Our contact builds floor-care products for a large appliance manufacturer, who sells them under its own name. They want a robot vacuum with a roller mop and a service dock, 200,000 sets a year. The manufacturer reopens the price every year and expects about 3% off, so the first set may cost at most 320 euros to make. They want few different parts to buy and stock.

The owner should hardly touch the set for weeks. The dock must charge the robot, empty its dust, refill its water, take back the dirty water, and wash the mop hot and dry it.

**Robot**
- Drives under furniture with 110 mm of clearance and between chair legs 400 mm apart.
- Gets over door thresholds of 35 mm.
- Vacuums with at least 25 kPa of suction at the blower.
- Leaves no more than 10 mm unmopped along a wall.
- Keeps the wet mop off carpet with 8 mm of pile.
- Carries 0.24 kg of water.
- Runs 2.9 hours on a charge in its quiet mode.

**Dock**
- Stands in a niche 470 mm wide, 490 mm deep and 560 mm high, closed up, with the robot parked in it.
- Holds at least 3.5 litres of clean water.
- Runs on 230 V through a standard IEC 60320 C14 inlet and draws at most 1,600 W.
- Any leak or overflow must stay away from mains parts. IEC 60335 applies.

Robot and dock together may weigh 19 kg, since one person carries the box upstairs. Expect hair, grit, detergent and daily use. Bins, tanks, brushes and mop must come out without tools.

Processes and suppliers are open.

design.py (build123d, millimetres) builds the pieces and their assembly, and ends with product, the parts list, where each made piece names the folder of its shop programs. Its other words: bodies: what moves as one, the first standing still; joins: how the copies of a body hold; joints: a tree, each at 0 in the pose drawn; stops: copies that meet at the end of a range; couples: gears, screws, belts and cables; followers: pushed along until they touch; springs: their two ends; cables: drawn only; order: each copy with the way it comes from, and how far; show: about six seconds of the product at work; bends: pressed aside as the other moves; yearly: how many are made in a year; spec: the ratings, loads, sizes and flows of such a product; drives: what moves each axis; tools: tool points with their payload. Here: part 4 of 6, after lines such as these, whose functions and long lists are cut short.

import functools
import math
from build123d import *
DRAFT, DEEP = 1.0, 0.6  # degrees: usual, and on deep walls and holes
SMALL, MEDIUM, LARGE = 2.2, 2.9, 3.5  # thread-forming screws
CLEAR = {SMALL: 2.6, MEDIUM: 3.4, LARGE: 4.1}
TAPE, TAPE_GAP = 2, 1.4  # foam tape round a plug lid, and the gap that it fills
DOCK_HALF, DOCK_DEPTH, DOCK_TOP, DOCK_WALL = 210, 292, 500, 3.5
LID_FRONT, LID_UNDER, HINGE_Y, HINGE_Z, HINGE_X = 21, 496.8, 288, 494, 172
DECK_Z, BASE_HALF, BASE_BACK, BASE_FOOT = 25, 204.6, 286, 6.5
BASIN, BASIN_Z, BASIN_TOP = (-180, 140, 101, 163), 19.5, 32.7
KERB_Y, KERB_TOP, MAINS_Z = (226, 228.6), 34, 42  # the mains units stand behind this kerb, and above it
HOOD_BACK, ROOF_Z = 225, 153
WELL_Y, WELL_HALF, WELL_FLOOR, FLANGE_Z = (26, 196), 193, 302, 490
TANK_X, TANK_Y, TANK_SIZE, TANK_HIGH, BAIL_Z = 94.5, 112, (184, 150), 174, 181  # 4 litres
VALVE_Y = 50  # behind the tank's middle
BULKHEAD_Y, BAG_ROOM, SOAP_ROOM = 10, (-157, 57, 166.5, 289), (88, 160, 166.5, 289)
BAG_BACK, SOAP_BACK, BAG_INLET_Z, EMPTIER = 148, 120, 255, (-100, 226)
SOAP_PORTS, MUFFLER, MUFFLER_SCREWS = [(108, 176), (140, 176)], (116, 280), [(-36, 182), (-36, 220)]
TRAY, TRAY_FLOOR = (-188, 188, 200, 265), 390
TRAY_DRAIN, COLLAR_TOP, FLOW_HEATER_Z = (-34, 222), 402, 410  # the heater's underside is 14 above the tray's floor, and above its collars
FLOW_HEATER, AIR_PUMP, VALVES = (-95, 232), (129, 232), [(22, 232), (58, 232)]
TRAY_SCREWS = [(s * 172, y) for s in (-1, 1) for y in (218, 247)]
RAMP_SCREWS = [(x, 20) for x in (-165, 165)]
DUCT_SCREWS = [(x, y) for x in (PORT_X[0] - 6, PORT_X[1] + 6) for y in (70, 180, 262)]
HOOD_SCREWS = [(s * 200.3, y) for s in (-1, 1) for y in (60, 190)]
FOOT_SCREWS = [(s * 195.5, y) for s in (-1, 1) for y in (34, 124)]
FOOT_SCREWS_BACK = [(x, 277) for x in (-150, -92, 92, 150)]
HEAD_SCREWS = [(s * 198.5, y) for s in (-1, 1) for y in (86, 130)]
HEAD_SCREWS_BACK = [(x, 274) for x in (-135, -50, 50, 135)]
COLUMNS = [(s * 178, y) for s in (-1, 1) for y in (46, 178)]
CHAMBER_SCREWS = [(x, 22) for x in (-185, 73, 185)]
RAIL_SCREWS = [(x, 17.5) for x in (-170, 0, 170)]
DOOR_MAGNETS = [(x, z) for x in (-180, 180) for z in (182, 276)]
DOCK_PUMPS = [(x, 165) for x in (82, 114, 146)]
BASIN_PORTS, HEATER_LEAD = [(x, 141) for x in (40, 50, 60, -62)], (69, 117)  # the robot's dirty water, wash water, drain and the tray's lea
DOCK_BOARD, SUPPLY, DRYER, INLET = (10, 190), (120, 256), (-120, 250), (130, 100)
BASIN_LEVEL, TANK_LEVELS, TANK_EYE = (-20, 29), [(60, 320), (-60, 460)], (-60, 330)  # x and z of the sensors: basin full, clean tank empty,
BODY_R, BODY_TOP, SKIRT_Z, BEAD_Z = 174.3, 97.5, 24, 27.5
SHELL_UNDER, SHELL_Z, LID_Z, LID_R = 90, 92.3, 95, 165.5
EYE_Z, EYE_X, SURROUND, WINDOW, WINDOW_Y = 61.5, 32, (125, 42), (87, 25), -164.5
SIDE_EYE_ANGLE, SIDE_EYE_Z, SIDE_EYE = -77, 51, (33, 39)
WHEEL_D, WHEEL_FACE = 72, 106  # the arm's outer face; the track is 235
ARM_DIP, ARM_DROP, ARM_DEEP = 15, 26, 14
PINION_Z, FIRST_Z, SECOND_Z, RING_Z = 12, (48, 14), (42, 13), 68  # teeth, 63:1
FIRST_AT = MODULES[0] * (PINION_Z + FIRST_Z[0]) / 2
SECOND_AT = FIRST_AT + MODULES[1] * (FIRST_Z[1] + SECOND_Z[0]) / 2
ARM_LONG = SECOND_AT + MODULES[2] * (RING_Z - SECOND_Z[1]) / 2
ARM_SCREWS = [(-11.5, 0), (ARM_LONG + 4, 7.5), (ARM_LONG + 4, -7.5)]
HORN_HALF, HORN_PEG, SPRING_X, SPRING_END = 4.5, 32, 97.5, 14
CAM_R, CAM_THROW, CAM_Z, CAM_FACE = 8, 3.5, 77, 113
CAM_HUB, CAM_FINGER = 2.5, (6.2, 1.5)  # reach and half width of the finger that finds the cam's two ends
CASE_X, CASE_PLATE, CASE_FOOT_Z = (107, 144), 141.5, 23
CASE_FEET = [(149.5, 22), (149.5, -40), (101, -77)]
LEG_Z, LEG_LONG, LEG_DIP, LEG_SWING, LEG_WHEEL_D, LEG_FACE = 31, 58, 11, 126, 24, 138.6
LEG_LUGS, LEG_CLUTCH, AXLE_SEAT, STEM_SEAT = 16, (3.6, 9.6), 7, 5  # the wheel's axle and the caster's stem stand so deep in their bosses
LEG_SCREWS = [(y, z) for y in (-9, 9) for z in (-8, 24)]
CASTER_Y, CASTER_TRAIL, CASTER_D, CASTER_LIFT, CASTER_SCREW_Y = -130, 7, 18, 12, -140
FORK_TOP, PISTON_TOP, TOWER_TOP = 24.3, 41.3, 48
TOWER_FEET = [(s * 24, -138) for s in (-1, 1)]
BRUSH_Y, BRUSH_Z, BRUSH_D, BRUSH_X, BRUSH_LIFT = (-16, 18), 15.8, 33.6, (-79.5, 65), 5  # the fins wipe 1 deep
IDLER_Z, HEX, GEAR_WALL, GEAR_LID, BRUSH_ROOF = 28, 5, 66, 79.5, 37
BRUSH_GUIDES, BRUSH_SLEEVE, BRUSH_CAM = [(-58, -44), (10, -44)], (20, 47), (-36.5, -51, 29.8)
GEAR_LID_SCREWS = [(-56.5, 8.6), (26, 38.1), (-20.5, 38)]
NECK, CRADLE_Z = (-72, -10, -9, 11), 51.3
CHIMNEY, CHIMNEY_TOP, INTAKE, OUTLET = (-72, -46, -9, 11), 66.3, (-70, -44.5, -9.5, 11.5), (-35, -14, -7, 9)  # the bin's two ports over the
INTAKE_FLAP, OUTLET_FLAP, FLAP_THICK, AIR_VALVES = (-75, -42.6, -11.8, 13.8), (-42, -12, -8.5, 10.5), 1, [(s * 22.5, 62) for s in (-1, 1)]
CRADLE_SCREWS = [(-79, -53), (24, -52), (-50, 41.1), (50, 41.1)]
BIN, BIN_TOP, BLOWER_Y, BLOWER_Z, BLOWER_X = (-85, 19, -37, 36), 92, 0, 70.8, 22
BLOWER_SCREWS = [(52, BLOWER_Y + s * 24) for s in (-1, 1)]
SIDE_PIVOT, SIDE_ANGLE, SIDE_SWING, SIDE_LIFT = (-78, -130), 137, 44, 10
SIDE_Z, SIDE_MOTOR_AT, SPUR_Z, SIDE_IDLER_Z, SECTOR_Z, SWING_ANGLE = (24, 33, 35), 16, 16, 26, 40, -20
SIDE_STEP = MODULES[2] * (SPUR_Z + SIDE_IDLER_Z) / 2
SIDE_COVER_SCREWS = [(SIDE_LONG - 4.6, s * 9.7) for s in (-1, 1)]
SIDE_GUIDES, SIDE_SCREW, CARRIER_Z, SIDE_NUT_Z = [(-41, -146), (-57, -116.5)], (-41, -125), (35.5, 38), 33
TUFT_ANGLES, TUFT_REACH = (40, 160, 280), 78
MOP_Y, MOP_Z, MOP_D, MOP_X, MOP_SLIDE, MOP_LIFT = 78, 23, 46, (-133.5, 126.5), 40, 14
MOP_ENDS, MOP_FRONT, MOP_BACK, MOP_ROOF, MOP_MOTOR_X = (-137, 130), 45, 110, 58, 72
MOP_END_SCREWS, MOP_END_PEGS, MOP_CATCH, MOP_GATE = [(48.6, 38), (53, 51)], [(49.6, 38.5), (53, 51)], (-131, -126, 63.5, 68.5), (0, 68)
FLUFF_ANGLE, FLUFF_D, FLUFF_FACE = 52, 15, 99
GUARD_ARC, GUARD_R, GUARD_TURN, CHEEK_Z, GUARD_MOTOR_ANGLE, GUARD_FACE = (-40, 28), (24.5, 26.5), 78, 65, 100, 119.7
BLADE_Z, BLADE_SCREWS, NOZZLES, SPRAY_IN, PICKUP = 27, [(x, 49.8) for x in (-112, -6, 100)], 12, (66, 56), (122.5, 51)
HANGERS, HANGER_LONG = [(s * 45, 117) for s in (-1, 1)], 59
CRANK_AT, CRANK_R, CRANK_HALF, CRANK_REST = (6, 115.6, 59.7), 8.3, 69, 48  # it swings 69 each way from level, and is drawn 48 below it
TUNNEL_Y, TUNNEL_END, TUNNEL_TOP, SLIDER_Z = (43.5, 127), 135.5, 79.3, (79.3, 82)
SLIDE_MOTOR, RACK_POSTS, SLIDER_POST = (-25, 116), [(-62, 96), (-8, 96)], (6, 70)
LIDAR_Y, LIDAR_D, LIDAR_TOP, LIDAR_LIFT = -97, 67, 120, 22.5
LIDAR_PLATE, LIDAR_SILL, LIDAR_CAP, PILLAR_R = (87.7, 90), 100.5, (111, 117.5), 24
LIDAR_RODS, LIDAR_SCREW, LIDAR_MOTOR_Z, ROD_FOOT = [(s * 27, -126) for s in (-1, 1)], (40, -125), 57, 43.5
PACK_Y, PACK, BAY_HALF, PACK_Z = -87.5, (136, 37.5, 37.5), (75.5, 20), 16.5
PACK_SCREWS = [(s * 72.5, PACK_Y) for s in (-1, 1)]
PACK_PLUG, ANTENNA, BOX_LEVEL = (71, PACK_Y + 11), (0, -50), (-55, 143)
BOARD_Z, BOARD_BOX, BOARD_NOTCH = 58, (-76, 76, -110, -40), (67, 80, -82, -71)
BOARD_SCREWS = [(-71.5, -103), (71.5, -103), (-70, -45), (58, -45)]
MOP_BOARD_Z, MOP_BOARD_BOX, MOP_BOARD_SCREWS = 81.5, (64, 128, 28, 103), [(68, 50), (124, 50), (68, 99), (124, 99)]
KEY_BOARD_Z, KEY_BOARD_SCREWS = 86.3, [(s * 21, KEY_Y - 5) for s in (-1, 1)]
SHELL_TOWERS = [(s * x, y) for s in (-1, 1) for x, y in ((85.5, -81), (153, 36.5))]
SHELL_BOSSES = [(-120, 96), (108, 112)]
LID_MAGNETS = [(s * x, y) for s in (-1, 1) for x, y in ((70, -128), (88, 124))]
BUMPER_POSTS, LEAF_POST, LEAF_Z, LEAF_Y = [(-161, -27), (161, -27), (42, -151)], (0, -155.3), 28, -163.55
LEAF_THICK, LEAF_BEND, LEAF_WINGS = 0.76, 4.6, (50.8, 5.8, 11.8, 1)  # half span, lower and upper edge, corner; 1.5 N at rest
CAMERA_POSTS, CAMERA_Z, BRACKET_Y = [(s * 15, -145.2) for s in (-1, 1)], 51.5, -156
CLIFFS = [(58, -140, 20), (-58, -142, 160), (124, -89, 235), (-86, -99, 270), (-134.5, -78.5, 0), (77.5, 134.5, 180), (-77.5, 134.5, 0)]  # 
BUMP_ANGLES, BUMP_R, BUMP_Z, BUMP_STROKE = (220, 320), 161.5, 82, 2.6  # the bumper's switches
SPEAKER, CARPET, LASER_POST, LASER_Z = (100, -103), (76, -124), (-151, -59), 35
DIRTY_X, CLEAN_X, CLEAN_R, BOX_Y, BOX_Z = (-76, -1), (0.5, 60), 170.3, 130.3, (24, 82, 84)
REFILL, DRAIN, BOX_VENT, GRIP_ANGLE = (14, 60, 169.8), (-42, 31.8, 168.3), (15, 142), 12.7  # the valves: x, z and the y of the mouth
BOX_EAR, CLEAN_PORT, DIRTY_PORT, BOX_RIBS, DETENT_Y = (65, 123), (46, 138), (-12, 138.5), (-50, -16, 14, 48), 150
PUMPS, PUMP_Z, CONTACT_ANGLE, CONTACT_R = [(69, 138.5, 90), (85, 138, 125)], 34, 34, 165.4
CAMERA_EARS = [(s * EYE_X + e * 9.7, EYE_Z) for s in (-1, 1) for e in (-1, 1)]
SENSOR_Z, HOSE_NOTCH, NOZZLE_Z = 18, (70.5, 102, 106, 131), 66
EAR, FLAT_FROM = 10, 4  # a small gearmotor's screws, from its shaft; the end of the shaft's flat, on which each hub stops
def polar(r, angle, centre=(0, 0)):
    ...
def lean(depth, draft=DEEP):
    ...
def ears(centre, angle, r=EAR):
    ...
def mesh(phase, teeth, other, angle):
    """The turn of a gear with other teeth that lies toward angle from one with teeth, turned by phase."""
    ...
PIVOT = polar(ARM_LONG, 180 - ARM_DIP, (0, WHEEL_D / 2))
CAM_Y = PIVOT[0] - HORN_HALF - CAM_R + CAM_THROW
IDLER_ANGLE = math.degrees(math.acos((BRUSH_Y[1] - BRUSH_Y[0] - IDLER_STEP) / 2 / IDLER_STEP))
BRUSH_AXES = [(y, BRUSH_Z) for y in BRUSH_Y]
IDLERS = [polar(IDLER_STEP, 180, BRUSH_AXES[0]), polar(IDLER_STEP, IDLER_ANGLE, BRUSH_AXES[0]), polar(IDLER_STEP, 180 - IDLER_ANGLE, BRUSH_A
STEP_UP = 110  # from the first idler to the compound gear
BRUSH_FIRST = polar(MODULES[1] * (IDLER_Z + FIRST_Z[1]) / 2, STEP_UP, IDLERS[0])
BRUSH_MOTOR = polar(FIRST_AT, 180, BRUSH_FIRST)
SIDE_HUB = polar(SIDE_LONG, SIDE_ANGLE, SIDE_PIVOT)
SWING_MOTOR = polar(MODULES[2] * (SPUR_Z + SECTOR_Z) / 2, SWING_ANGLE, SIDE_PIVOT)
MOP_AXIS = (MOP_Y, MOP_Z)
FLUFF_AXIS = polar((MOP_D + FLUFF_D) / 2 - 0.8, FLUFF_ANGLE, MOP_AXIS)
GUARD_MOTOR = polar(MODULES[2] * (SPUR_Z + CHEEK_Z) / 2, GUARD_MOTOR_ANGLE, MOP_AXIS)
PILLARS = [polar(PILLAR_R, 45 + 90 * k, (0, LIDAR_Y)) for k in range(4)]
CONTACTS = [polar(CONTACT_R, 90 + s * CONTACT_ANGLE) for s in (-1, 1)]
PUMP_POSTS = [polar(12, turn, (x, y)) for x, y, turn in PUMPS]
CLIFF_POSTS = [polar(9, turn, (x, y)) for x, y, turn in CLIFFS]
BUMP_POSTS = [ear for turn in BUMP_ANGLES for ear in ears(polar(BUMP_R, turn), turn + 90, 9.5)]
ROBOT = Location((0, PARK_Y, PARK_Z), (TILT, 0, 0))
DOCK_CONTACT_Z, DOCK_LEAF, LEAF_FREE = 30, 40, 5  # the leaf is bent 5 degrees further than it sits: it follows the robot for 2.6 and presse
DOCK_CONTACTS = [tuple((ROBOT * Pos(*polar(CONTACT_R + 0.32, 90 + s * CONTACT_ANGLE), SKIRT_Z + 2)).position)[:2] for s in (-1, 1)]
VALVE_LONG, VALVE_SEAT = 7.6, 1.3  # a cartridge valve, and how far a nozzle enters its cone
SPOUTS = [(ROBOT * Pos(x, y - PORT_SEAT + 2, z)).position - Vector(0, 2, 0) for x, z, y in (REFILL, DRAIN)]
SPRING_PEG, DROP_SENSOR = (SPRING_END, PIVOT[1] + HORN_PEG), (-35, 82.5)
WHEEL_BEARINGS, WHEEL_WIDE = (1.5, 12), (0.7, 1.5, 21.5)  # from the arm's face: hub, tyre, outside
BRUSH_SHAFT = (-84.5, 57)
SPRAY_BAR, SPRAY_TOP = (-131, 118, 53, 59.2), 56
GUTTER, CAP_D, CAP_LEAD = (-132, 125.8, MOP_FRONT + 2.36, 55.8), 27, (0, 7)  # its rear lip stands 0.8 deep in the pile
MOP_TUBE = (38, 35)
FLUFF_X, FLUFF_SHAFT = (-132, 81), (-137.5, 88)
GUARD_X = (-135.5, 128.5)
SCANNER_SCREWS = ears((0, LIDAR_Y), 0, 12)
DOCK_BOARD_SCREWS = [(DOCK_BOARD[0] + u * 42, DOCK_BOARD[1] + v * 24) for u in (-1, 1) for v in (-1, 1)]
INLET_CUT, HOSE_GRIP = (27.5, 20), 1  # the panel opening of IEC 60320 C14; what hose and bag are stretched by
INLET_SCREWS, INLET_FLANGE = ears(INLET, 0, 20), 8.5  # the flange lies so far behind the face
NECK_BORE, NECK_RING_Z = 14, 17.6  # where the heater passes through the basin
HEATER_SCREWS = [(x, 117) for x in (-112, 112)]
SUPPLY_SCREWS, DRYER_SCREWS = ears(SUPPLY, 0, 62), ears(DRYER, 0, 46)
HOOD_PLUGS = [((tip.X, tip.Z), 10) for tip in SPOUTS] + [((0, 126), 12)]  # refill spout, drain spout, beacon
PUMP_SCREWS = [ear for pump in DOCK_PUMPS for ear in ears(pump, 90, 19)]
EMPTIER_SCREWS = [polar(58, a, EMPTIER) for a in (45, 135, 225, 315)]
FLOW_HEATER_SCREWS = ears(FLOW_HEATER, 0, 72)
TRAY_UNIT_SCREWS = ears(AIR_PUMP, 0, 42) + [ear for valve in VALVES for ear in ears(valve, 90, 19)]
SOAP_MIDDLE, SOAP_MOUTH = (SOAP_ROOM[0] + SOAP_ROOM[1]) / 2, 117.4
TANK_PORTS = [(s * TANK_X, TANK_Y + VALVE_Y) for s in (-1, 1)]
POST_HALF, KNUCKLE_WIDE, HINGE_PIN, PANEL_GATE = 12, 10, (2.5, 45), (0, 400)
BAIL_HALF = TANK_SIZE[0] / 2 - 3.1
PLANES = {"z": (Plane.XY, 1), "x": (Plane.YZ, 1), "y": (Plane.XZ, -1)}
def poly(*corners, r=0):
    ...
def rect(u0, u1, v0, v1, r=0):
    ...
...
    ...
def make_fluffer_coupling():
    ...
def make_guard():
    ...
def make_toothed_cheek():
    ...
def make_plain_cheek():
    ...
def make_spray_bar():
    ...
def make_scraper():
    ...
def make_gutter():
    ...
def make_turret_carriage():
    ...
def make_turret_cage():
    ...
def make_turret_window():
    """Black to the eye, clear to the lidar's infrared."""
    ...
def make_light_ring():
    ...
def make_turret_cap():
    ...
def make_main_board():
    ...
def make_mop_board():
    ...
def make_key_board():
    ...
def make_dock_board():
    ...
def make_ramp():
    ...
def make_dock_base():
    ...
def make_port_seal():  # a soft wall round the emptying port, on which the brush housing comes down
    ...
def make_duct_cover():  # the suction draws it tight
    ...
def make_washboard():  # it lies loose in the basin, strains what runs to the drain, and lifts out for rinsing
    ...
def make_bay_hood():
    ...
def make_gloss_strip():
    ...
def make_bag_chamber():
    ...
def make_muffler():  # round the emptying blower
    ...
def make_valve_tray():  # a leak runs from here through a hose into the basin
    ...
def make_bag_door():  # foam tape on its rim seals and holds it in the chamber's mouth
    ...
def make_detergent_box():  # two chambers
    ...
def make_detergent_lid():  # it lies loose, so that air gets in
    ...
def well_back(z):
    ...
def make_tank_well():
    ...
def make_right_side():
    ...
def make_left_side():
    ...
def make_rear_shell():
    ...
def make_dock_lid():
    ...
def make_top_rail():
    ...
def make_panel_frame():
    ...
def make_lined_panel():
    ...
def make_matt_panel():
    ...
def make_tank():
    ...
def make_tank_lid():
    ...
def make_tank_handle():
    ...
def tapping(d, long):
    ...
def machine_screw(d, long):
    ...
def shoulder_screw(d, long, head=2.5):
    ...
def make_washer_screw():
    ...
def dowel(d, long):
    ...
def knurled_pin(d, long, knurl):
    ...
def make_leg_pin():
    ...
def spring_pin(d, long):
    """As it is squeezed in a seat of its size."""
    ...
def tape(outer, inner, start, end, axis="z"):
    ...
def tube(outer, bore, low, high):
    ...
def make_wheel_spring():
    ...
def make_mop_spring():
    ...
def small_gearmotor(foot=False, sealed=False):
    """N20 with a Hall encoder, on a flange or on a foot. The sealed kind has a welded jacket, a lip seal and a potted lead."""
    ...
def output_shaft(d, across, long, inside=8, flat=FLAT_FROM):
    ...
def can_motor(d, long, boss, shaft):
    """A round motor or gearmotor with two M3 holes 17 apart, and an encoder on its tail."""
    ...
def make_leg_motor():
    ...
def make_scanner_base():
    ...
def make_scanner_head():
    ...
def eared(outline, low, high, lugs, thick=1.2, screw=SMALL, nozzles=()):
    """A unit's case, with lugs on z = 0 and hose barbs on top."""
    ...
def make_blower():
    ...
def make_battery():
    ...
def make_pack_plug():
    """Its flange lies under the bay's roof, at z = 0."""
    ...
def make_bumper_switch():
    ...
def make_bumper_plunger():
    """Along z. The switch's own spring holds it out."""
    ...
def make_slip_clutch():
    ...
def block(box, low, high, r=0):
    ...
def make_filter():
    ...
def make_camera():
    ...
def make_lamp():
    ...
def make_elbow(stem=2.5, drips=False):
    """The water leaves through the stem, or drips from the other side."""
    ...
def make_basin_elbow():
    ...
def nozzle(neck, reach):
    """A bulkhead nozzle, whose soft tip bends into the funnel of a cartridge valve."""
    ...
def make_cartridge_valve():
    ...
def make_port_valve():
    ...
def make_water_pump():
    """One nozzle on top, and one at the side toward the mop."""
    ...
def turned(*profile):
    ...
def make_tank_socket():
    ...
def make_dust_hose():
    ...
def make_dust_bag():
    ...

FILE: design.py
def make_emptying_blower():
    with BuildPart() as part:
        lathe((18, 0), (48, 0), (52, 4), (52, 36), (40, 42), (34, 46), (34, 90), (20, 96), (0, 96), (0, 8), (18, 8))
        lugs = [polar(58, a) for a in (45, 135, 225, 315)]
        pad([slot(polar(48, a), lug, 11) for a, lug in zip((45, 135, 225, 315), lugs)], 11, 13, 0)
        holes(lugs, CLEAR[LARGE], 11, 13, 0)
    return part.part


def make_heater():
    with BuildPart() as part:
        pad(rect(-120, 120, 106, 133, 2), BASIN_Z, BASIN_Z + 3, 0)
        holes(HEATER_SCREWS, CLEAR[MEDIUM], BASIN_Z, BASIN_Z + 3, 0)
        # The neck that its leads leave by, with the O-ring's groove and the earth stud
        r, groove, z = NECK_BORE / 2 - 0.15, NECK_BORE / 2 - 1.2, NECK_RING_Z
        lathe((0, BASIN_Z), (r, BASIN_Z), (r, z + 1), (groove, z + 1), (groove, z - 1), (r, z - 1), (r, 10.5), (1.5, 10.5), (1.5, 6.5), (0, 6.5), at=HEATER_LEAD)
    return part.part


def make_mains_inlet():
    with BuildPart() as part:
        pad(oblong((0, 0), *INLET_CUT, 1.5), 0, -20, 0)
        pad(oblong((0, 0), 50, 22.5, 5), -INLET_FLANGE, -INLET_FLANGE - 3, 0)
        holes(ears((0, 0), 0, 20), CLEAR[MEDIUM], 0, -20, 0)
        pocket(poly((-12, -8), (12, -8), (12, 3), (7, 8), (-7, 8), (-12, 3), r=1.5), 0, -17, 0)  # IEC 60320 C14
        pad([oblong((s * 7, -2), 2, 4) for s in (-1, 1)], -17, -5, 0)
        pad(oblong((0, 2), 2, 4), -17, -2, 0)
    return part.part


# ======== Places
SIDES = (1, -1)  # the robot's left, then its right


def on(axis, centre, level, way=1, turn=0):
    """A place at level along the axis: its z points that way, its x lies at turn in the sketch."""
    plane, sign = PLANES[axis]
    u, v = polar(1, turn)
    return Plane(plane.from_local_coords((*centre, sign * level)), x_dir=plane.x_dir * u + plane.y_dir * v, z_dir=plane.z_dir * sign * way).location


def upright(centres, z, way=1):
    return [ROBOT * on("z", centre, z, way) for centre in centres]


def on_wall(x, y, z, tilt):
    """A place on a drafted wall that faces +y, tilted upward."""
    return Plane((x, y, z), x_dir=(1, 0, 0), z_dir=(0, *polar(1, tilt))).location


def flange_screws(motor, from_shaft_side=False):
    return [motor * (on("z", ear, 0) if from_shaft_side else on("z", ear, -1, -1)) for ear in ears((0, 0), 0)]


def can_screws(motor, wall):
    return [motor * on("z", hole, wall) for hole in ears((0, 0), 0, 8.5)]


ARMS = [ROBOT * on("x", PIVOT, s * WHEEL_FACE, s, -ARM_DIP) for s in SIDES]
FIRST_TURN = mesh(0, PINION_Z, FIRST_Z[0], 0)
SECOND_TURN = mesh(FIRST_TURN, FIRST_Z[1], SECOND_Z[0], 0)
WHEELS = [arm * on("z", (ARM_LONG, 0), 0, 1, 180 + (SECOND_TURN - 180) * SECOND_Z[1] / RING_Z) for arm in ARMS]
WHEEL_MOTORS = [arm * on("z", (0, 0), 0, -1, 90) for arm in ARMS]
CAM_MOTORS = [ROBOT * on("x", (CAM_Y, CAM_Z), s * CAM_FACE, -s, 180) for s in SIDES]
LEG_MOTORS = [ROBOT * on("x", (0, LEG_Z), s * CASE_X[1], -s, 90 + 90 * s) for s in SIDES]
LEGS = [ROBOT * on("x", (0, LEG_Z), s * LEG_FACE, -s, 180 + LEG_DIP) for s in SIDES]
SPRING_Z, SPRING_FROM = PIVOT[1] + HORN_PEG, PIVOT[0] + 1.9
SPRING_LONG = SPRING_END - 2.4 - SPRING_FROM
CASTER = ROBOT * Pos(0, CASTER_Y)
CASTER_MOTOR = ROBOT * on("z", (0, CASTER_SCREW_Y), TOWER_TOP, -1)
IDLER_TURNS = [mesh(0, IDLER_Z, IDLER_Z, 180), mesh(0, IDLER_Z, IDLER_Z, IDLER_ANGLE)]
IDLER_TURNS.append(mesh(IDLER_TURNS[1], IDLER_Z, IDLER_Z, 0))
BRUSH_TURNS = [0, mesh(IDLER_TURNS[2], IDLER_Z, IDLER_Z, -IDLER_ANGLE)]
STEP_TURN = mesh(IDLER_TURNS[0], IDLER_Z, FIRST_Z[1], STEP_UP)
BRUSHES = [ROBOT * on("x", axis, 0, 1, turn) for axis, turn in zip(BRUSH_AXES, BRUSH_TURNS)]
BRUSH_DRIVE = ROBOT * on("x", BRUSH_MOTOR, GEAR_WALL, 1, 90)
BRUSH_ROTOR = ROBOT * on("x", BRUSH_MOTOR, GEAR_WALL, 1, mesh(STEP_TURN, FIRST_Z[0], PINION_Z, 180))
BRUSH_LIFTER = ROBOT * on("x", BRUSH_CAM[1:], BRUSH_CAM[0], -1)
SIDE_ARM = ROBOT * on("z", SIDE_PIVOT, 0, 1, SIDE_ANGLE)
SIDE_BRUSH = ROBOT * Pos(*SIDE_HUB)
SIDE_IDLER_TURN = mesh(-SIDE_ANGLE, SPUR_Z, SIDE_IDLER_Z, 180)
SPIN_MOTOR = SIDE_ARM * on("z", (SIDE_MOTOR_AT, 0), SIDE_Z[2] + 1.5, -1, 90)
SPIN_SHAFT = SIDE_ARM * on("z", (SIDE_MOTOR_AT, 0), SIDE_Z[2] + 1.5, -1, mesh(SIDE_IDLER_TURN, SIDE_IDLER_Z, SPUR_Z, 180))
SWING_CASE = ROBOT * on("z", SWING_MOTOR, CARRIER_Z[1], -1, SWING_ANGLE + 90)
SWING_SHAFT = ROBOT * on("z", SWING_MOTOR, CARRIER_Z[1], -1, mesh(SWING_ANGLE, SECTOR_Z, SPUR_Z, SWING_ANGLE))
SIDE_LIFTER = ROBOT * on("z", SIDE_SCREW, CARRIER_Z[1], -1, 90)
SLIDE_CASE, SLIDE_SHAFT = (ROBOT * on("z", SLIDE_MOTOR, SLIDER_Z[0], 1, turn) for turn in (0, 270))
CRANK_CASE, CRANK_SHAFT = (ROBOT * on("x", CRANK_AT[1:], CRANK_AT[0], -1, turn) for turn in (90, -CRANK_REST))
MOP = ROBOT * on("x", MOP_AXIS, 0)
MOP_MOTOR = ROBOT * on("x", MOP_AXIS, MOP_MOTOR_X, -1)
FLUFFER = ROBOT * on("x", FLUFF_AXIS, 0)
FLUFF_MOTOR = ROBOT * on("x", FLUFF_AXIS, FLUFF_FACE, -1, FLUFF_ANGLE + 90)
GUARD_CASE = ROBOT * on("x", GUARD_MOTOR, GUARD_FACE, 1, GUARD_MOTOR_ANGLE + 90)
GUARD_SHAFT = ROBOT * on("x", GUARD_MOTOR, GUARD_FACE, 1, mesh(GUARD_MOTOR_ANGLE, CHEEK_Z, SPUR_Z, GUARD_MOTOR_ANGLE))
TURRET = ROBOT * Pos(0, LIDAR_Y)
TURRET_MOTOR = ROBOT * on("z", LIDAR_SCREW, LIDAR_MOTOR_Z, 1, 90)
BUMP_SWITCHES = [ROBOT * on("z", polar(BUMP_R, turn), BUMP_Z, -1, turn) for turn in BUMP_ANGLES]
TANK_Z = WELL_FLOOR + 4
TANKS = [Pos(s * TANK_X, TANK_Y, TANK_Z) for s in SIDES]
SHORT_SCREW, LONG_SCREW = 23, 30  # lead screws, M3
GUIDE_BRUSH, GUIDE_SIDE, GUIDE_ARM, GUIDE_STEM = BRUSH_SLEEVE[1] - BRUSH_SLEEVE[0] + BRUSH_LIFT, 14 + SIDE_LIFT, CARRIER_Z[0] - SIDE_Z[0], PISTON_TOP + 0.2 - FORK_TOP
AXLE_LONG, BAIL_PIVOT = WHEEL_BEARINGS[1] + 5 - WHEEL_BEARINGS[0] + AXLE_SEAT, 3.3

if __name__ == "__main__":
    small, small_long, medium, medium_long, large = tapping(SMALL, 6.5), tapping(SMALL, 9.5), tapping(MEDIUM, 9.5), tapping(MEDIUM, 13), tapping(LARGE, 13)
    m3, m3_long, washer_screw, magnet, insert = machine_screw(3, 5), machine_screw(3, 6), make_washer_screw(), dowel(6, 2), tube(4, 3, -4, 0)
    n20, n20_shaft, short_screw = small_gearmotor(), output_shaft(3, 2.5, 10), output_shaft(3, 0, SHORT_SCREW)
    motor_370, rotor_370 = can_motor(24.4, 31, 6.4, 2), output_shaft(2, 0, 13, 20)
    inner_685, outer_685 = tube(6.9, 5, 0, 5), tube(11, 6.96, 0, 5)
    sensor, level_sensor, sealed_n20 = eared(oblong((0, 0), 11, 8, 1), -3.4, 3.6, [(9, 0)]), block((-10, 10, -3.5, 3.5), 0, 3, 1), small_gearmotor(sealed=True)
    pinion, first_gear, second_gear, spur, cam = make_motor_pinion(), make_first_gear(), make_second_gear(), make_spur_pinion(), make_lift_cam()
    arm_cover, hub, tyre, leg, leg_wheel, leg_motor = make_arm_cover(), make_wheel_hub(), make_tyre(), make_leg(), make_leg_wheel(), make_leg_motor()
    brush_idler, brush_gear, tank, tank_lid, handle = make_brush_idler(), make_brush_gear(), make_tank(), make_tank_lid(), make_tank_handle()
    with BuildPart() as bristles:
        pad(poly((6.3, 10), (14, 10), (24, 4.6), (38, 0.9), (TUFT_REACH, 0.2), (TUFT_REACH, 1.9), (39, 3), (25, 7), (14, 13), (6.3, 13)), -1.5, 1.5, 0, "y")
    assembly = Compound(children=[
        make_dock_base(),  # Dock base-1
        make_ramp(),  # Ramp-1
        *[on("z", c, 3, -1) * large for c in RAMP_SCREWS],  # Ramp screw
        *[on("z", c, BASIN_Z - DOCK_WALL, -1, 90) * make_basin_elbow() for c in BASIN_PORTS],  # Basin elbow
        make_duct_cover(),  # Duct cover-1
        *[on("z", c, 3, -1) * medium for c in DUCT_SCREWS],  # Duct screw
        make_heater(),  # Washboard heater-1
        Pos(*HEATER_LEAD, NECK_RING_Z) * Torus(6.25, 0.75),  # Heater seal-1
        ROBOT * make_port_seal(),  # Port seal-1
        *[on("z", c, BASIN_Z + 3) * medium for c in HEATER_SCREWS],  # Heater screw
        make_washboard(),  # Washboard-1
        on_wall(BASIN_LEVEL[0], BASIN[3] + DOCK_WALL - lean(BASIN_LEVEL[1] - DECK_Z, DRAFT), BASIN_LEVEL[1], DRAFT) * level_sensor,  # Basin level sensor-1
        *[on("z", c, DOCK_CONTACT_Z, 1, 180 + s * CONTACT_ANGLE) * make_dock_contact() for c, s in zip(DOCK_CONTACTS, (-1, 1))],  # Dock contact
        *[on("z", c, DOCK_CONTACT_Z + 0.46) * small for c in DOCK_CONTACTS],  # Dock contact screw
        on("z", SUPPLY, MAINS_Z) * eared(oblong((0, 0), 112, 46, 3), -6.5, 32, ears((0, 0), 0, 62), 2, MEDIUM),  # Mains module-1
        on("z", DRYER, MAINS_Z) * eared(oblong((0, 0), 80, 48, 3), -6.5, 42, ears((0, 0), 0, 46), 2, MEDIUM),  # Dryer-1
        *[on("z", c, MAINS_Z + 2) * medium for c in SUPPLY_SCREWS + DRYER_SCREWS],  # Unit screw
        make_bay_hood(),  # Bay hood-1
        *[on("z", c, DECK_Z + 3) * large for c in HOOD_SCREWS],  # Hood screw
        on("y", HOOD_PLUGS[0][0], HOOD_BACK, -1) * nozzle(10, HOOD_BACK - SPOUTS[0].Y),  # Refill spout-1
        on("y", HOOD_PLUGS[1][0], HOOD_BACK, -1) * nozzle(10, HOOD_BACK - SPOUTS[1].Y),  # Drain spout-1
        on("y", HOOD_PLUGS[2][0], HOOD_BACK, -1) * turned((0, -6), (8, -6), (8, 0), (6, 0), (6, 5), (4, 7), (0, 7)),  # Beacon-1
        make_gloss_strip(),  # Gloss strip-1
        *[on("z", c, ROOF_Z + 8) * eared(disc((0, 0), 27), -6, 56, ears((0, 0), 90, 19), 2, MEDIUM, ears((0, 0), 0, 7)) for c in DOCK_PUMPS[::2]],  # Dock pump
        on("z", DOCK_PUMPS[1], ROOF_Z + 8) * eared(disc((0, 0), 27), -6, 56, ears((0, 0), 90, 19), 2, MEDIUM, [*ears((0, 0), 0, 7), (0, -8)]),  # Dosing pump-1
        *[on("z", c, ROOF_Z + 10) * medium for c in PUMP_SCREWS],  # Dock pump screw
        Pos(0, 0, ROOF_Z + 6) * make_dock_board(),  # Dock board-1
        *[on("z", c, ROOF_Z + 7.6) * small for c in DOCK_BOARD_SCREWS],  # Dock board screw
        make_dust_hose(),  # Dust hose-1
        make_bag_chamber(),  # Bag chamber-1
        *[on("z", c, ROOF_Z + 14) * large for c in CHAMBER_SCREWS],  # Chamber screw
        on("y", EMPTIER, BAG_BACK + DOCK_WALL) * make_emptying_blower(),  # Emptying blower-1

        *[on("y", c, BAG_BACK + DOCK_WALL + 13) * large for c in EMPTIER_SCREWS],  # Emptying blower screw
        make_muffler(),  # Muffler-1
        *[on("y", c, BAG_BACK + DOCK_WALL + 3) * large for c in MUFFLER_SCREWS],  # Muffler screw
        *[on("y", c, SOAP_BACK + DOCK_WALL, -1) * nozzle(8, SOAP_BACK + DOCK_WALL - SOAP_MOUTH + VALVE_SEAT) for c in SOAP_PORTS],  # Detergent port
        *[on("y", c, BULKHEAD_Y - 2) * magnet for c in DOOR_MAGNETS],  # Chamber magnet
        make_dust_bag(),  # Dust bag-1
        make_bag_door(),  # Bag door-1
        tape(grown(BAG_ROOM, TAPE - TAPE_GAP, 6.8), grown(BAG_ROOM, -TAPE_GAP, 4.8), BULKHEAD_Y + 0.5, BULKHEAD_Y + 3.5, "y"),  # Door tape-1
        make_detergent_box(),  # Detergent box-1
        *[on("y", c, SOAP_MOUTH) * make_cartridge_valve() for c in SOAP_PORTS],  # Detergent valve
        make_detergent_lid(),  # Detergent lid-1
        make_tank_well(),  # Tank well-1
        *[on("z", c, WELL_FLOOR) * large for c in COLUMNS],  # Well screw
        *[on("z", c, WELL_FLOOR, 1, turn) * make_tank_socket() for c, turn in zip(TANK_PORTS, (0, 90))],  # Tank socket
        *[on_wall(x, well_back(z), z, -DEEP) * level_sensor for x, z in TANK_LEVELS],  # Tank level sensor
        on("y", TANK_EYE, well_back(TANK_EYE[1]) - DOCK_WALL) * tube(8, 0, 0, 9),  # Tank sensor-1
        make_valve_tray(),  # Valve tray-1
        on("z", TRAY_DRAIN, TRAY_FLOOR - DOCK_WALL, -1, 90) * make_basin_elbow(),  # Tray elbow-1
        *[on("z", c, FLANGE_Z) * large for c in TRAY_SCREWS],  # Tray screw
        on("z", FLOW_HEATER, FLOW_HEATER_Z) * eared(oblong((0, 0), 132, 44, 6), -6, 48, ears((0, 0), 0, 72), 2, MEDIUM, ears((0, 0), 0, 54)),  # Flow heater-1
        on("z", AIR_PUMP, TRAY_FLOOR + 8) * eared(oblong((0, 0), 72, 38, 10), -6, 44, ears((0, 0), 0, 42), 2, MEDIUM, ears((-20, 0), 90, 7)),  # Air pump-1
        *[on("z", c, TRAY_FLOOR + 8) * eared(oblong((0, 0), 26, 26, 3), -6, 40, ears((0, 0), 90, 19), 2, MEDIUM, ears((-7, 0), 90, 7) + ears((7, 0), 90, 7)) for c in VALVES],  # Water valve
        *[on("z", c, 2 + (FLOW_HEATER_Z if c in FLOW_HEATER_SCREWS else TRAY_FLOOR + 8)) * medium for c in FLOW_HEATER_SCREWS + TRAY_UNIT_SCREWS],  # Tray unit screw
        make_top_rail(),  # Top rail-1
        *[on("z", c, FLANGE_Z - 6, -1) * medium_long for c in RAIL_SCREWS],  # Rail screw
        make_dock_lid(),  # Dock lid-1
        *[on("x", (HINGE_Y, HINGE_Z), s * (HINGE_X - HINGE_PIN[1] / 2), s) * spring_pin(*HINGE_PIN) for s in SIDES],  # Hinge pin
        make_right_side(),  # Right side-1
        make_left_side(),  # Left side-1
        make_rear_shell(),  # Rear shell-1
        *[on("z", c, BASE_FOOT - 3, -1) * large for c in FOOT_SCREWS + FOOT_SCREWS_BACK],  # Foot screw
        *[on("z", c, FLANGE_Z + 3 * (c in HEAD_SCREWS)) * large for c in HEAD_SCREWS + HEAD_SCREWS_BACK],  # Head screw
        on("y", INLET, DOCK_DEPTH) * make_mains_inlet(),  # Mains inlet-1
        *[on("y", c, DOCK_DEPTH - INLET_FLANGE - 3, -1) * medium for c in INLET_SCREWS],  # Inlet screw
        make_panel_frame(),  # Panel frame-1
        make_lined_panel(),  # Lined panel-1
        make_matt_panel(),  # Matt panel-1
        *[on("y", c, BULKHEAD_Y - 4) * magnet for c in DOOR_MAGNETS],  # Panel magnet
        *[place * tank for place in TANKS],  # Tank
        *[place * tank_lid for place in TANKS],  # Tank lid
        *[place * Pos(0, 0, BAIL_Z) * handle for place in TANKS],  # Tank handle
        *[place * on("x", (0, BAIL_Z), s * (BAIL_HALF - 0.04), s) * shoulder_screw(4, BAIL_PIVOT, 1.6) for place in TANKS for s in SIDES],  # Handle pivot
        *[place * Pos(0, VALVE_Y) * turned((2, -10), (6, -10), (6, 2.8), (9, 2.8), (9, 8), (2, 8)) for place in TANKS],  # Tank valve
        ROBOT * make_chassis(),  # Chassis-1
        ROBOT * Pos(0, PACK_Y, PACK_Z) * make_battery(),  # Battery-1
        ROBOT * Pos(*PACK_PLUG, 54.3) * make_pack_plug(),  # Battery plug-1
        ROBOT * make_battery_cover(),  # Battery cover-1
        *[place * small for place in upright(PACK_SCREWS, PACK_Z - 2, -1)],  # Battery screw
        *[ROBOT * on("z", (x, y), SENSOR_Z, 1, turn) * sensor for x, y, turn in CLIFFS],  # Cliff sensor
        ROBOT * on("z", CARPET, SENSOR_Z, 1, 150) * eared(disc((0, 0), 16), -3.4, 7, ears((0, 0), 0, 12)),  # Carpet sensor-1
        ROBOT * on("z", SPEAKER, SENSOR_Z, 1, 135) * eared(disc((0, 0), 24), -3.4, 6, ears((0, 0), 0, 15)),  # Speaker-1
        *[place * small for place in upright(CLIFF_POSTS + ears(CARPET, 150, 12) + ears(SPEAKER, 135, 15), SENSOR_Z + 1.2)],  # Sensor screw
        ROBOT * Pos(*LASER_POST, LASER_Z) * eared(rect(-9, 1, 11, 23, 1), 0, 30, [(0, 0)], 2, MEDIUM),  # Side laser-1
        ROBOT * Pos(*LASER_POST, LASER_Z + 2) * medium,  # Laser screw-1
        *[ROBOT * on("z", c, SKIRT_Z, 1, 180 + s * CONTACT_ANGLE) * make_charging_contact() for c, s in zip(CONTACTS, (-1, 1))],  # Charging contact
        *[place * small for place in upright(CONTACTS, SKIRT_Z + 0.46)],  # Contact screw
        ROBOT * make_left_wheel_case(),  # Left wheel case-1
        ROBOT * make_right_wheel_case(),  # Right wheel case-1
        *[place * medium for place in upright([(s * x, y) for s in SIDES for x, y in CASE_FEET], CASE_FOOT_Z + 2.5)],  # Wheel case screw
        ARMS[0] * make_left_arm(),  # Left arm-1
        ARMS[1] * make_right_arm(),  # Right arm-1
        *[arm * arm_cover for arm in ARMS],  # Arm cover
        *[arm * on("z", c, -ARM_DEEP - 2, -1) * small for arm in ARMS for c in ARM_SCREWS],  # Arm screw
        *[place * motor_370 for place in WHEEL_MOTORS],  # Wheel motor
        *[place * rotor_370 for place in WHEEL_MOTORS],  # Wheel rotor
        *[hole * m3 for place in WHEEL_MOTORS for hole in can_screws(place, 2)],  # Wheel motor screw
        *[arm * on("z", (0, 0), -6, -1) * pinion for arm in ARMS],  # Wheel pinion
        *[arm * on("z", (FIRST_AT, 0), -3, -1, FIRST_TURN) * first_gear for arm in ARMS],  # First gear
        *[arm * on("z", (SECOND_AT, 0), -2.3, 1, SECOND_TURN) * second_gear for arm in ARMS],  # Second gear
        *[arm * Pos(FIRST_AT, 0, -15.2) * dowel(3, 14) for arm in ARMS],  # First pin
        *[arm * Pos(SECOND_AT, 0, -14.5) * knurled_pin(3, 20, 6) for arm in ARMS],  # Second pin
        *[wheel * hub for wheel in WHEELS],  # Wheel hub
        *[wheel * tyre for wheel in WHEELS],  # Tyre
        *[wheel * Pos(0, 0, z) * inner_685 for wheel in WHEELS for z in WHEEL_BEARINGS],  # Wheel bearing inner ring
        *[wheel * Pos(0, 0, z) * outer_685 for wheel in WHEELS for z in WHEEL_BEARINGS],  # Wheel bearing outer ring
        *[wheel * Pos(0, 0, WHEEL_BEARINGS[0] - AXLE_SEAT) * shoulder_screw(5, AXLE_LONG) for wheel in WHEELS],  # Wheel axle
        *[ROBOT * on("y", (s * SPRING_X, SPRING_Z), SPRING_FROM) * make_wheel_spring() for s in SIDES],  # Wheel spring
        *[place * n20 for place in CAM_MOTORS],  # Cam motor
        *[place * n20_shaft for place in CAM_MOTORS],  # Cam shaft
        *[hole * small for place in CAM_MOTORS for hole in flange_screws(place)],  # Cam motor screw
        *[place * Pos(0, 0, FLAT_FROM + CAM_HUB) * cam for place in CAM_MOTORS],  # Lift cam
        *[ROBOT * on("x", DROP_SENSOR, s * CAM_FACE, s) * sensor for s in SIDES],  # Wheel drop sensor
        *[ROBOT * on("x", (DROP_SENSOR[0] + 9, DROP_SENSOR[1]), s * (CAM_FACE + 1.2), s) * small for s in SIDES],  # Drop sensor screw
        *[place * leg_motor for place in LEG_MOTORS],  # Leg motor
        *[place * Pos(0, 0, LEG_FACE - CASE_X[1]) * output_shaft(6, 5.4, 15.4, 18, CASE_X[1] - LEG_FACE) for place in LEGS],  # Leg shaft
        *[place * on("z", c, CASE_X[1] - CASE_PLATE) * m3_long for place in LEG_MOTORS for c in LEG_SCREWS],  # Leg motor screw
        *[place * leg for place in LEGS],  # Leg
        *[place * Pos(LEG_LONG, 0, LEG_CLUTCH[0] + 0.2) * leg_wheel for place in LEGS],  # Leg wheel
        *[place * Pos(LEG_LONG, 0) * tube(8, 4.04, *LEG_CLUTCH) for place in LEGS],  # Leg freewheel
        *[place * Pos(LEG_LONG, 0) * make_leg_pin() for place in LEGS],  # Leg pin
        ROBOT * make_caster_tower(),  # Caster tower-1
        *[place * medium for place in upright(TOWER_FEET, 24.5)],  # Tower screw
        CASTER * make_caster_piston(),  # Caster piston-1
        ROBOT * Pos(0, CASTER_SCREW_Y, PISTON_TOP) * insert,  # Caster nut-1
        CASTER * make_caster_fork(),  # Caster fork-1
        CASTER * Pos(0, 0, FORK_TOP) * shoulder_screw(5, GUIDE_STEM),  # Caster stem-1
        CASTER * on("x", (CASTER_TRAIL, CASTER_D / 2), 0) * make_caster_roller(),  # Caster roller-1
        CASTER * on("x", (CASTER_TRAIL, CASTER_D / 2), -12) * spring_pin(3, 24),  # Caster pin-1
        CASTER_MOTOR * n20,  # Caster motor-1
        CASTER_MOTOR * short_screw,  # Caster lead screw-1
        *[hole * small for hole in flange_screws(CASTER_MOTOR)],  # Caster motor screw
        ROBOT * make_brush_housing(),  # Brush housing-1
        *[place * shoulder_screw(4, GUIDE_BRUSH) for place in upright(BRUSH_GUIDES, BRUSH_SLEEVE[0])],  # Brush guide
        ROBOT * make_gear_lid(),  # Gear lid-1
        *[ROBOT * on("x", c, GEAR_LID + 2) * small for c in GEAR_LID_SCREWS],  # Gear lid screw
        BRUSH_DRIVE * motor_370,  # Brush motor-1
        BRUSH_DRIVE * rotor_370,  # Brush rotor-1
        *[hole * m3_long for hole in can_screws(BRUSH_DRIVE, 2.5)],  # Brush motor screw
        BRUSH_ROTOR * Pos(0, 0, 6) * pinion,  # Brush pinion-1
        ROBOT * on("x", BRUSH_FIRST, GEAR_WALL + 3, 1, STEP_TURN) * first_gear,  # Brush step gear-1
        ROBOT * on("x", IDLERS[0], GEAR_WALL + 3, 1, IDLER_TURNS[0]) * make_input_idler(),  # Input idler-1
        *[ROBOT * on("x", c, GEAR_WALL + 3, 1, turn) * brush_idler for c, turn in zip(IDLERS[1:], IDLER_TURNS[1:])],  # Brush idler
        *[ROBOT * on("x", c, GEAR_WALL + 0.8) * dowel(3, 14) for c in IDLERS[1:] + [BRUSH_FIRST]],  # Gear pin
        *[place * Pos(0, 0, GEAR_WALL + 3) * brush_gear for place in BRUSHES],  # Brush gear
        BRUSHES[0] * Pos(0, 0, BRUSH_X[0]) * make_front_brush(),  # Front brush-1
        BRUSHES[1] * Pos(0, 0, BRUSH_X[0]) * make_rear_brush(),  # Rear brush-1
        *[place * Pos(0, 0, BRUSH_SHAFT[0]) * make_brush_shaft() for place in BRUSHES],  # Brush shaft
        *[place * Pos(0, 0, BRUSH_X[0] - 5) * make_brush_journal() for place in BRUSHES],  # Brush journal
        ROBOT * make_brush_guard(),  # Brush guard-1
        BRUSH_LIFTER * small_gearmotor(foot=True),  # Brush lift motor-1
        BRUSH_LIFTER * Rot(0, 0, 90) * n20_shaft,  # Brush lift shaft-1
        BRUSH_LIFTER * Rot(0, 0, 90) * Pos(0, 0, FLAT_FROM + CAM_HUB) * cam,  # Brush cam-1
        *[place * small for place in upright(ears((BRUSH_CAM[0] + 10, BRUSH_CAM[1]), 90), BRUSH_CAM[2] - 3.5)],  # Brush lift screw
        ROBOT * make_cradle(),  # Cradle-1
        *[place * medium for place in upright(CRADLE_SCREWS, CRADLE_Z)],  # Cradle screw
        ROBOT * on("x", (BLOWER_Y, BLOWER_Z), BLOWER_X) * make_blower(),  # Blower-1
        *[place * medium for place in upright(BLOWER_SCREWS, BLOWER_Z - 3.5)],  # Blower screw
        ROBOT * on("x", (BLOWER_Y, BLOWER_Z), BLOWER_X - 4) * make_blower_seal(),  # Blower seal-1
        ROBOT * tape(grown(NECK, 5.4, 7.4), grown(NECK, 2.4, 4.4), CRADLE_Z - 2.1, CRADLE_Z + 0.9),  # Inlet tape-1
        ROBOT * make_dust_bin(),  # Dust bin-1
        ROBOT * Pos(0, 0, CHIMNEY_TOP) * make_intake_flap(),  # Intake flap-1
        ROBOT * Pos(0, 0, CRADLE_Z - FLAP_THICK) * make_outlet_flap(),  # Outlet flap-1
        *[ROBOT * on("x", c, BIN[0] + 0.5) * turned((5.5, 0), (7, 0), (7, 1.75), (8, 1.75), (8, 3.2), (0, 3.2), (0, 2.4), (5.5, 2.4)) for c in AIR_VALVES],  # Bin air valve
        ROBOT * make_filter(),  # Filter-1
        ROBOT * make_bin_lid(),  # Bin lid-1
        ROBOT * tape(grown(BIN, TAPE - TAPE_GAP - 1.8, 3.8), grown(BIN, -TAPE_GAP - 1.8, 1.8), BIN_TOP - 3, BIN_TOP),  # Bin tape-1
        ROBOT * make_side_carrier(),  # Side carrier-1
        *[place * shoulder_screw(4, GUIDE_SIDE) for place in upright(SIDE_GUIDES, CARRIER_Z[0])],  # Side guide
        ROBOT * Pos(*SIDE_SCREW, SIDE_NUT_Z) * insert,  # Side nut-1
        SIDE_LIFTER * n20,  # Side lift motor-1
        SIDE_LIFTER * short_screw,  # Side lead screw-1
        SWING_CASE * n20,  # Swing motor-1
        SWING_SHAFT * n20_shaft,  # Swing shaft-1
        SWING_SHAFT * Pos(0, 0, FLAT_FROM) * make_slip_clutch(),  # Swing clutch-1
        SWING_SHAFT * Pos(0, 0, FLAT_FROM) * make_swing_pinion(),  # Swing pinion-1
        *[hole * small for hole in flange_screws(SIDE_LIFTER) + flange_screws(SWING_CASE)],  # Carrier screw
        SIDE_ARM * make_side_arm(),  # Side arm-1
        SIDE_ARM * make_side_arm_cover(),  # Side arm cover-1
        SIDE_ARM * on("z", (0, 0), CARRIER_Z[0], -1) * shoulder_screw(4, GUIDE_ARM),  # Side pivot-1
        *[SIDE_ARM * on("z", c, SIDE_Z[2]) * small for c in SIDE_COVER_SCREWS],  # Side cover screw
        SPIN_MOTOR * n20,  # Side brush motor-1
        SPIN_SHAFT * n20_shaft,  # Side brush shaft-1
        SPIN_SHAFT * Pos(0, 0, FLAT_FROM) * spur,  # Side pinion-1
        *[hole * small_long for hole in flange_screws(SPIN_MOTOR)],  # Side motor screw
        SIDE_ARM * on("z", (SIDE_MOTOR_AT + SIDE_STEP, 0), SIDE_Z[0] + 2.6, 1, SIDE_IDLER_TURN) * make_side_idler(),  # Side idler-1
        SIDE_ARM * Pos(SIDE_MOTOR_AT + SIDE_STEP, 0, SIDE_Z[0] + 0.8) * dowel(3, 10),  # Side pin-1
        SIDE_BRUSH * make_side_gear(),  # Side gear-1
        SIDE_BRUSH * make_side_hub(),  # Side hub-1
        *[SIDE_BRUSH * Rot(0, 0, a) * bristles.part for a in TUFT_ANGLES],  # Bristle tuft
        ROBOT * make_slider(),  # Slider-1
        ROBOT * make_rack(),  # Rack-1
        *[place * medium for place in upright(RACK_POSTS, SLIDER_Z[1] + 2.8)],  # Rack screw
        ROBOT * Pos(*SLIDER_POST, SLIDER_Z[1] + 0.3) * washer_screw,  # Slider screw-1
        SLIDE_CASE * n20,  # Slide motor-1
        SLIDE_SHAFT * n20_shaft,  # Slide shaft-1
        SLIDE_SHAFT * Pos(0, 0, FLAT_FROM) * spur,  # Slide pinion-1
        CRANK_CASE * n20,  # Mop lift motor-1
        CRANK_SHAFT * n20_shaft,  # Mop lift shaft-1
        CRANK_SHAFT * Pos(0, 0, FLAT_FROM) * make_crank(),  # Crank-1
        *[hole * small for hole in flange_screws(SLIDE_CASE) + flange_screws(CRANK_CASE)],  # Slider motor screw
        *[place * shoulder_screw(4, HANGER_LONG) for place in upright(HANGERS, SLIDER_Z[0], -1)],  # Hanger rod
        *[place * make_mop_spring() for place in upright(HANGERS, MOP_ROOF)],  # Mop spring
        ROBOT * make_mop_housing(),  # Mop housing-1
        ROBOT * make_spray_bar(),  # Spray bar-1
        ROBOT * make_gutter(),  # Gutter-1
        ROBOT * block((GUTTER[0] + 2, PICKUP[0] - 2.5, GUTTER[2] + 1, GUTTER[3] - 1), 16, 22),  # Gutter strainer-1
        ROBOT * Pos(0, 0, BLADE_Z) * make_scraper(),  # Scraper-1
        *[place * small for place in upright(BLADE_SCREWS, BLADE_Z, -1)],  # Scraper screw
        ROBOT * on("z", SPRAY_IN, MOP_ROOF, 1, 180) * make_elbow(MOP_ROOF - SPRAY_TOP),  # Spray elbow-1
        ROBOT * on("z", PICKUP, MOP_ROOF, 1, 180) * make_elbow(44),  # Pickup elbow-1
        ROBOT * make_mop_drive_end(),  # Mop drive end-1
        ROBOT * make_mop_idle_end(),  # Mop idle end-1
        *[ROBOT * on("x", c, MOP_ENDS[1] + 2) * small for c in MOP_END_SCREWS],  # Mop end screw
        MOP_MOTOR * can_motor(25, 52, 7, 4),  # Mop motor-1
        MOP_MOTOR * output_shaft(4, 3.5, 14, 20, 2.6),  # Mop shaft-1
        MOP * Pos(0, 0, MOP_ENDS[1] - 0.7) * make_motor_cap(),  # Motor cap-1
        *[hole * m3 for hole in can_screws(MOP_MOTOR, 2)],  # Mop motor screw
        MOP * Pos(0, 0, MOP_X[0]) * make_mop_tube(),  # Mop tube-1
        MOP * Pos(0, 0, MOP_X[0]) * tube(MOP_D, MOP_TUBE[0], 0, MOP_X[1] - MOP_X[0]),  # Mop pile-1
        MOP_MOTOR * Pos(0, 0, 5) * make_mop_drive_hub(),  # Mop drive hub-1
        MOP * Pos(0, 0, MOP_ENDS[0] + 4) * make_mop_idle_hub(),  # Mop idle hub-1
        MOP * Pos(0, 0, MOP_ENDS[0] + 4) * inner_685,  # Mop bearing inner ring-1
        MOP * Pos(0, 0, MOP_ENDS[0] + 4) * outer_685,  # Mop bearing outer ring-1
        MOP * Pos(0, 0, MOP_ENDS[0] - 1) * dowel(5, 10),  # Mop pin-1
        FLUFF_MOTOR * sealed_n20,  # Fluffer motor-1
        FLUFF_MOTOR * n20_shaft,  # Fluffer motor shaft-1
        *[hole * small for hole in flange_screws(FLUFF_MOTOR, True)],  # Fluffer motor screw
        FLUFF_MOTOR * Pos(0, 0, 11) * Rot(0, 180, 0) * make_fluffer_coupling(),  # Fluffer coupling-1
        FLUFFER * Pos(0, 0, FLUFF_X[0]) * make_fluffer(),  # Fluffer-1
        FLUFFER * Pos(0, 0, FLUFF_SHAFT[0]) * dowel(3, FLUFF_SHAFT[1] - FLUFF_SHAFT[0]),  # Fluffer shaft-1
        FLUFFER * Pos(0, 0, MOP_ENDS[0]) * tube(4.3, 3, 0, 3),  # Fluffer bearing inner ring-1
        FLUFFER * Pos(0, 0, MOP_ENDS[0]) * tube(7, 4.36, 0, 3),  # Fluffer bearing outer ring-1
        MOP * Pos(0, 0, GUARD_X[0]) * make_guard(),  # Guard-1
        MOP * Pos(0, 0, GUARD_X[0]) * make_plain_cheek(),  # Plain cheek-1
        MOP * Pos(0, 0, GUARD_X[1]) * make_toothed_cheek(),  # Toothed cheek-1
        GUARD_CASE * sealed_n20,  # Guard motor-1
        GUARD_SHAFT * n20_shaft,  # Guard shaft-1
        GUARD_SHAFT * Pos(0, 0, FLAT_FROM) * spur,  # Guard pinion-1
        *[hole * small for hole in flange_screws(GUARD_CASE)],  # Guard motor screw
        ROBOT * make_clean_box(),  # Clean box-1
        ROBOT * make_clean_box_lid(),  # Clean box lid-1
        ROBOT * Pos(*BOX_EAR, BOX_Z[2]) * small,  # Box screw-1
        ROBOT * on("z", CLEAN_PORT, BOX_Z[2]) * make_elbow(65),  # Clean elbow-1
        ROBOT * on("y", REFILL[:2], REFILL[2]) * make_port_valve(),  # Refill valve-1
        ROBOT * Pos(*BOX_VENT, BOX_Z[2]) * tube(9, 0, 0, 0.3),  # Box vent-1
        ROBOT * make_dirty_box(),  # Dirty box-1
        ROBOT * make_dirty_box_lid(),  # Dirty box lid-1
        ROBOT * tape(*(box_outline(DIRTY_X, body_r(BOX_Z[1]), 1.6 + TAPE_GAP - by) for by in (TAPE, 0)), BOX_Z[1] - 3, BOX_Z[1]),  # Box tape-1
        ROBOT * on("y", DRAIN[:2], DRAIN[2]) * make_port_valve(),  # Drain valve-1
        ROBOT * on("z", DIRTY_PORT, SHELL_UNDER, -1) * make_elbow(drips=True),  # Dirty spout-1
        *[ROBOT * on("z", (x, y), PUMP_Z, 1, turn) * make_water_pump() for x, y, turn in PUMPS],  # Water pump
        *[place * small for place in upright(PUMP_POSTS, PUMP_Z + 1.2)],  # Water pump screw
        ROBOT * Pos(0, 0, BOARD_Z) * make_main_board(),  # Main board-1
        *[place * small for place in upright(BOARD_SCREWS, BOARD_Z + 1.6)],  # Main board screw
        ROBOT * Pos(0, 0, MOP_BOARD_Z) * make_mop_board(),  # Mop board-1
        *[place * small for place in upright(MOP_BOARD_SCREWS, MOP_BOARD_Z + 1.6)],  # Mop board screw
        ROBOT * make_camera_bracket(),  # Camera bracket-1
        *[place * medium for place in upright(CAMERA_POSTS, CAMERA_Z + 2.5)],  # Bracket screw
        *[ROBOT * on("y", (s * EYE_X, EYE_Z), BRACKET_Y + 4, -1) * make_camera() for s in SIDES],  # Camera
        *[ROBOT * on("y", c, BRACKET_Y + 5.2) * small for c in CAMERA_EARS],  # Camera screw
        ROBOT * on("y", (0, EYE_Z), BRACKET_Y, -1) * make_lamp(),  # Lamp-1
        *[place * dowel(4, 60) for place in upright(LIDAR_RODS, ROD_FOOT - 10)],  # Turret rod
        TURRET_MOTOR * n20,  # Turret motor-1
        TURRET_MOTOR * output_shaft(3, 0, LONG_SCREW),  # Turret lead screw-1
        *[hole * small for hole in flange_screws(TURRET_MOTOR, True)],  # Turret motor screw
        ROBOT * make_turret_carriage(),  # Turret carriage-1
        ROBOT * on("z", LIDAR_SCREW, 82, -1) * insert,  # Turret nut-1
        TURRET * Pos(0, 0, LIDAR_PLATE[1]) * make_scanner_base(),  # Lidar scanner base-1
        TURRET * Pos(0, 0, LIDAR_PLATE[1]) * make_scanner_head(),  # Lidar scanner head-1
        *[place * machine_screw(2.5, 5) for place in upright(SCANNER_SCREWS, LIDAR_PLATE[0], -1)],  # Scanner screw
        TURRET * make_turret_window(),  # Turret window-1
        TURRET * make_turret_cage(),  # Turret cage-1
        *[place * small for place in upright(PILLARS, LIDAR_SILL - 1.8, -1)],  # Cage screw
        TURRET * tube(56, 46, LIDAR_CAP[0] + 2, LIDAR_CAP[0] + 3.6),  # LED ring-1
        TURRET * make_light_ring(),  # Light ring-1
        TURRET * make_turret_cap(),  # Turret cap-1
        ROBOT * make_bumper(),  # Bumper-1
        *[place * washer_screw for place in upright(BUMPER_POSTS, SKIRT_Z + 2.8)],  # Bumper screw

        ROBOT * Pos(*LEAF_POST, LEAF_Z) * make_bumper_spring(),  # Bumper spring-1
        ROBOT * Pos(*LEAF_POST, LEAF_Z + LEAF_THICK) * medium,  # Bumper spring screw-1
        ROBOT * make_camera_surround(),  # Camera surround-1
        ROBOT * make_camera_window(),  # Camera window-1
        ROBOT * Rot(0, 0, SIDE_EYE_ANGLE) * make_side_window(),  # Side window-1
        ROBOT * make_top_shell(),  # Top shell-1
        *[place * medium for place in upright(SHELL_TOWERS + SHELL_BOSSES, SHELL_Z)],  # Shell screw
        *[place * make_bumper_switch() for place in BUMP_SWITCHES],  # Bumper switch
        *[place * on("x", (0, 0), 0) * make_bumper_plunger() for place in BUMP_SWITCHES],  # Bumper switch plunger
        *[place * small for place in upright(BUMP_POSTS, BUMP_Z - 1.2, -1)],  # Bumper switch screw
        ROBOT * on("z", BOX_LEVEL, SHELL_UNDER, -1) * level_sensor,  # Box level sensor-1
        ROBOT * on("z", ANTENNA, SHELL_UNDER, -1) * block((-20, 20, -4, 4), 0, 0.5, 1),  # Antenna-1
        *[ROBOT * on("y", (s * 104, 60), 130) * tube(8, 0, 0, 9) for s in SIDES],  # Dock receiver
        ROBOT * Pos(0, 0, KEY_BOARD_Z) * make_key_board(),  # Key board-1
        *[place * small for place in upright(KEY_BOARD_SCREWS, KEY_BOARD_Z, -1)],  # Key board screw
        ROBOT * make_keypad(),  # Keypad-1
        *[place * magnet for place in upright(LID_MAGNETS, LID_Z - 4)],  # Shell magnet
        ROBOT * make_top_lid(),  # Top lid-1
        *[place * magnet for place in upright(LID_MAGNETS, LID_Z - 2)],  # Lid magnet
    ])

# ======== The product


def spot(x, y, z):
    """A point of the robot, as it is parked."""
    return [round(v, 3) for v in (ROBOT * Pos(x, y, z)).position]
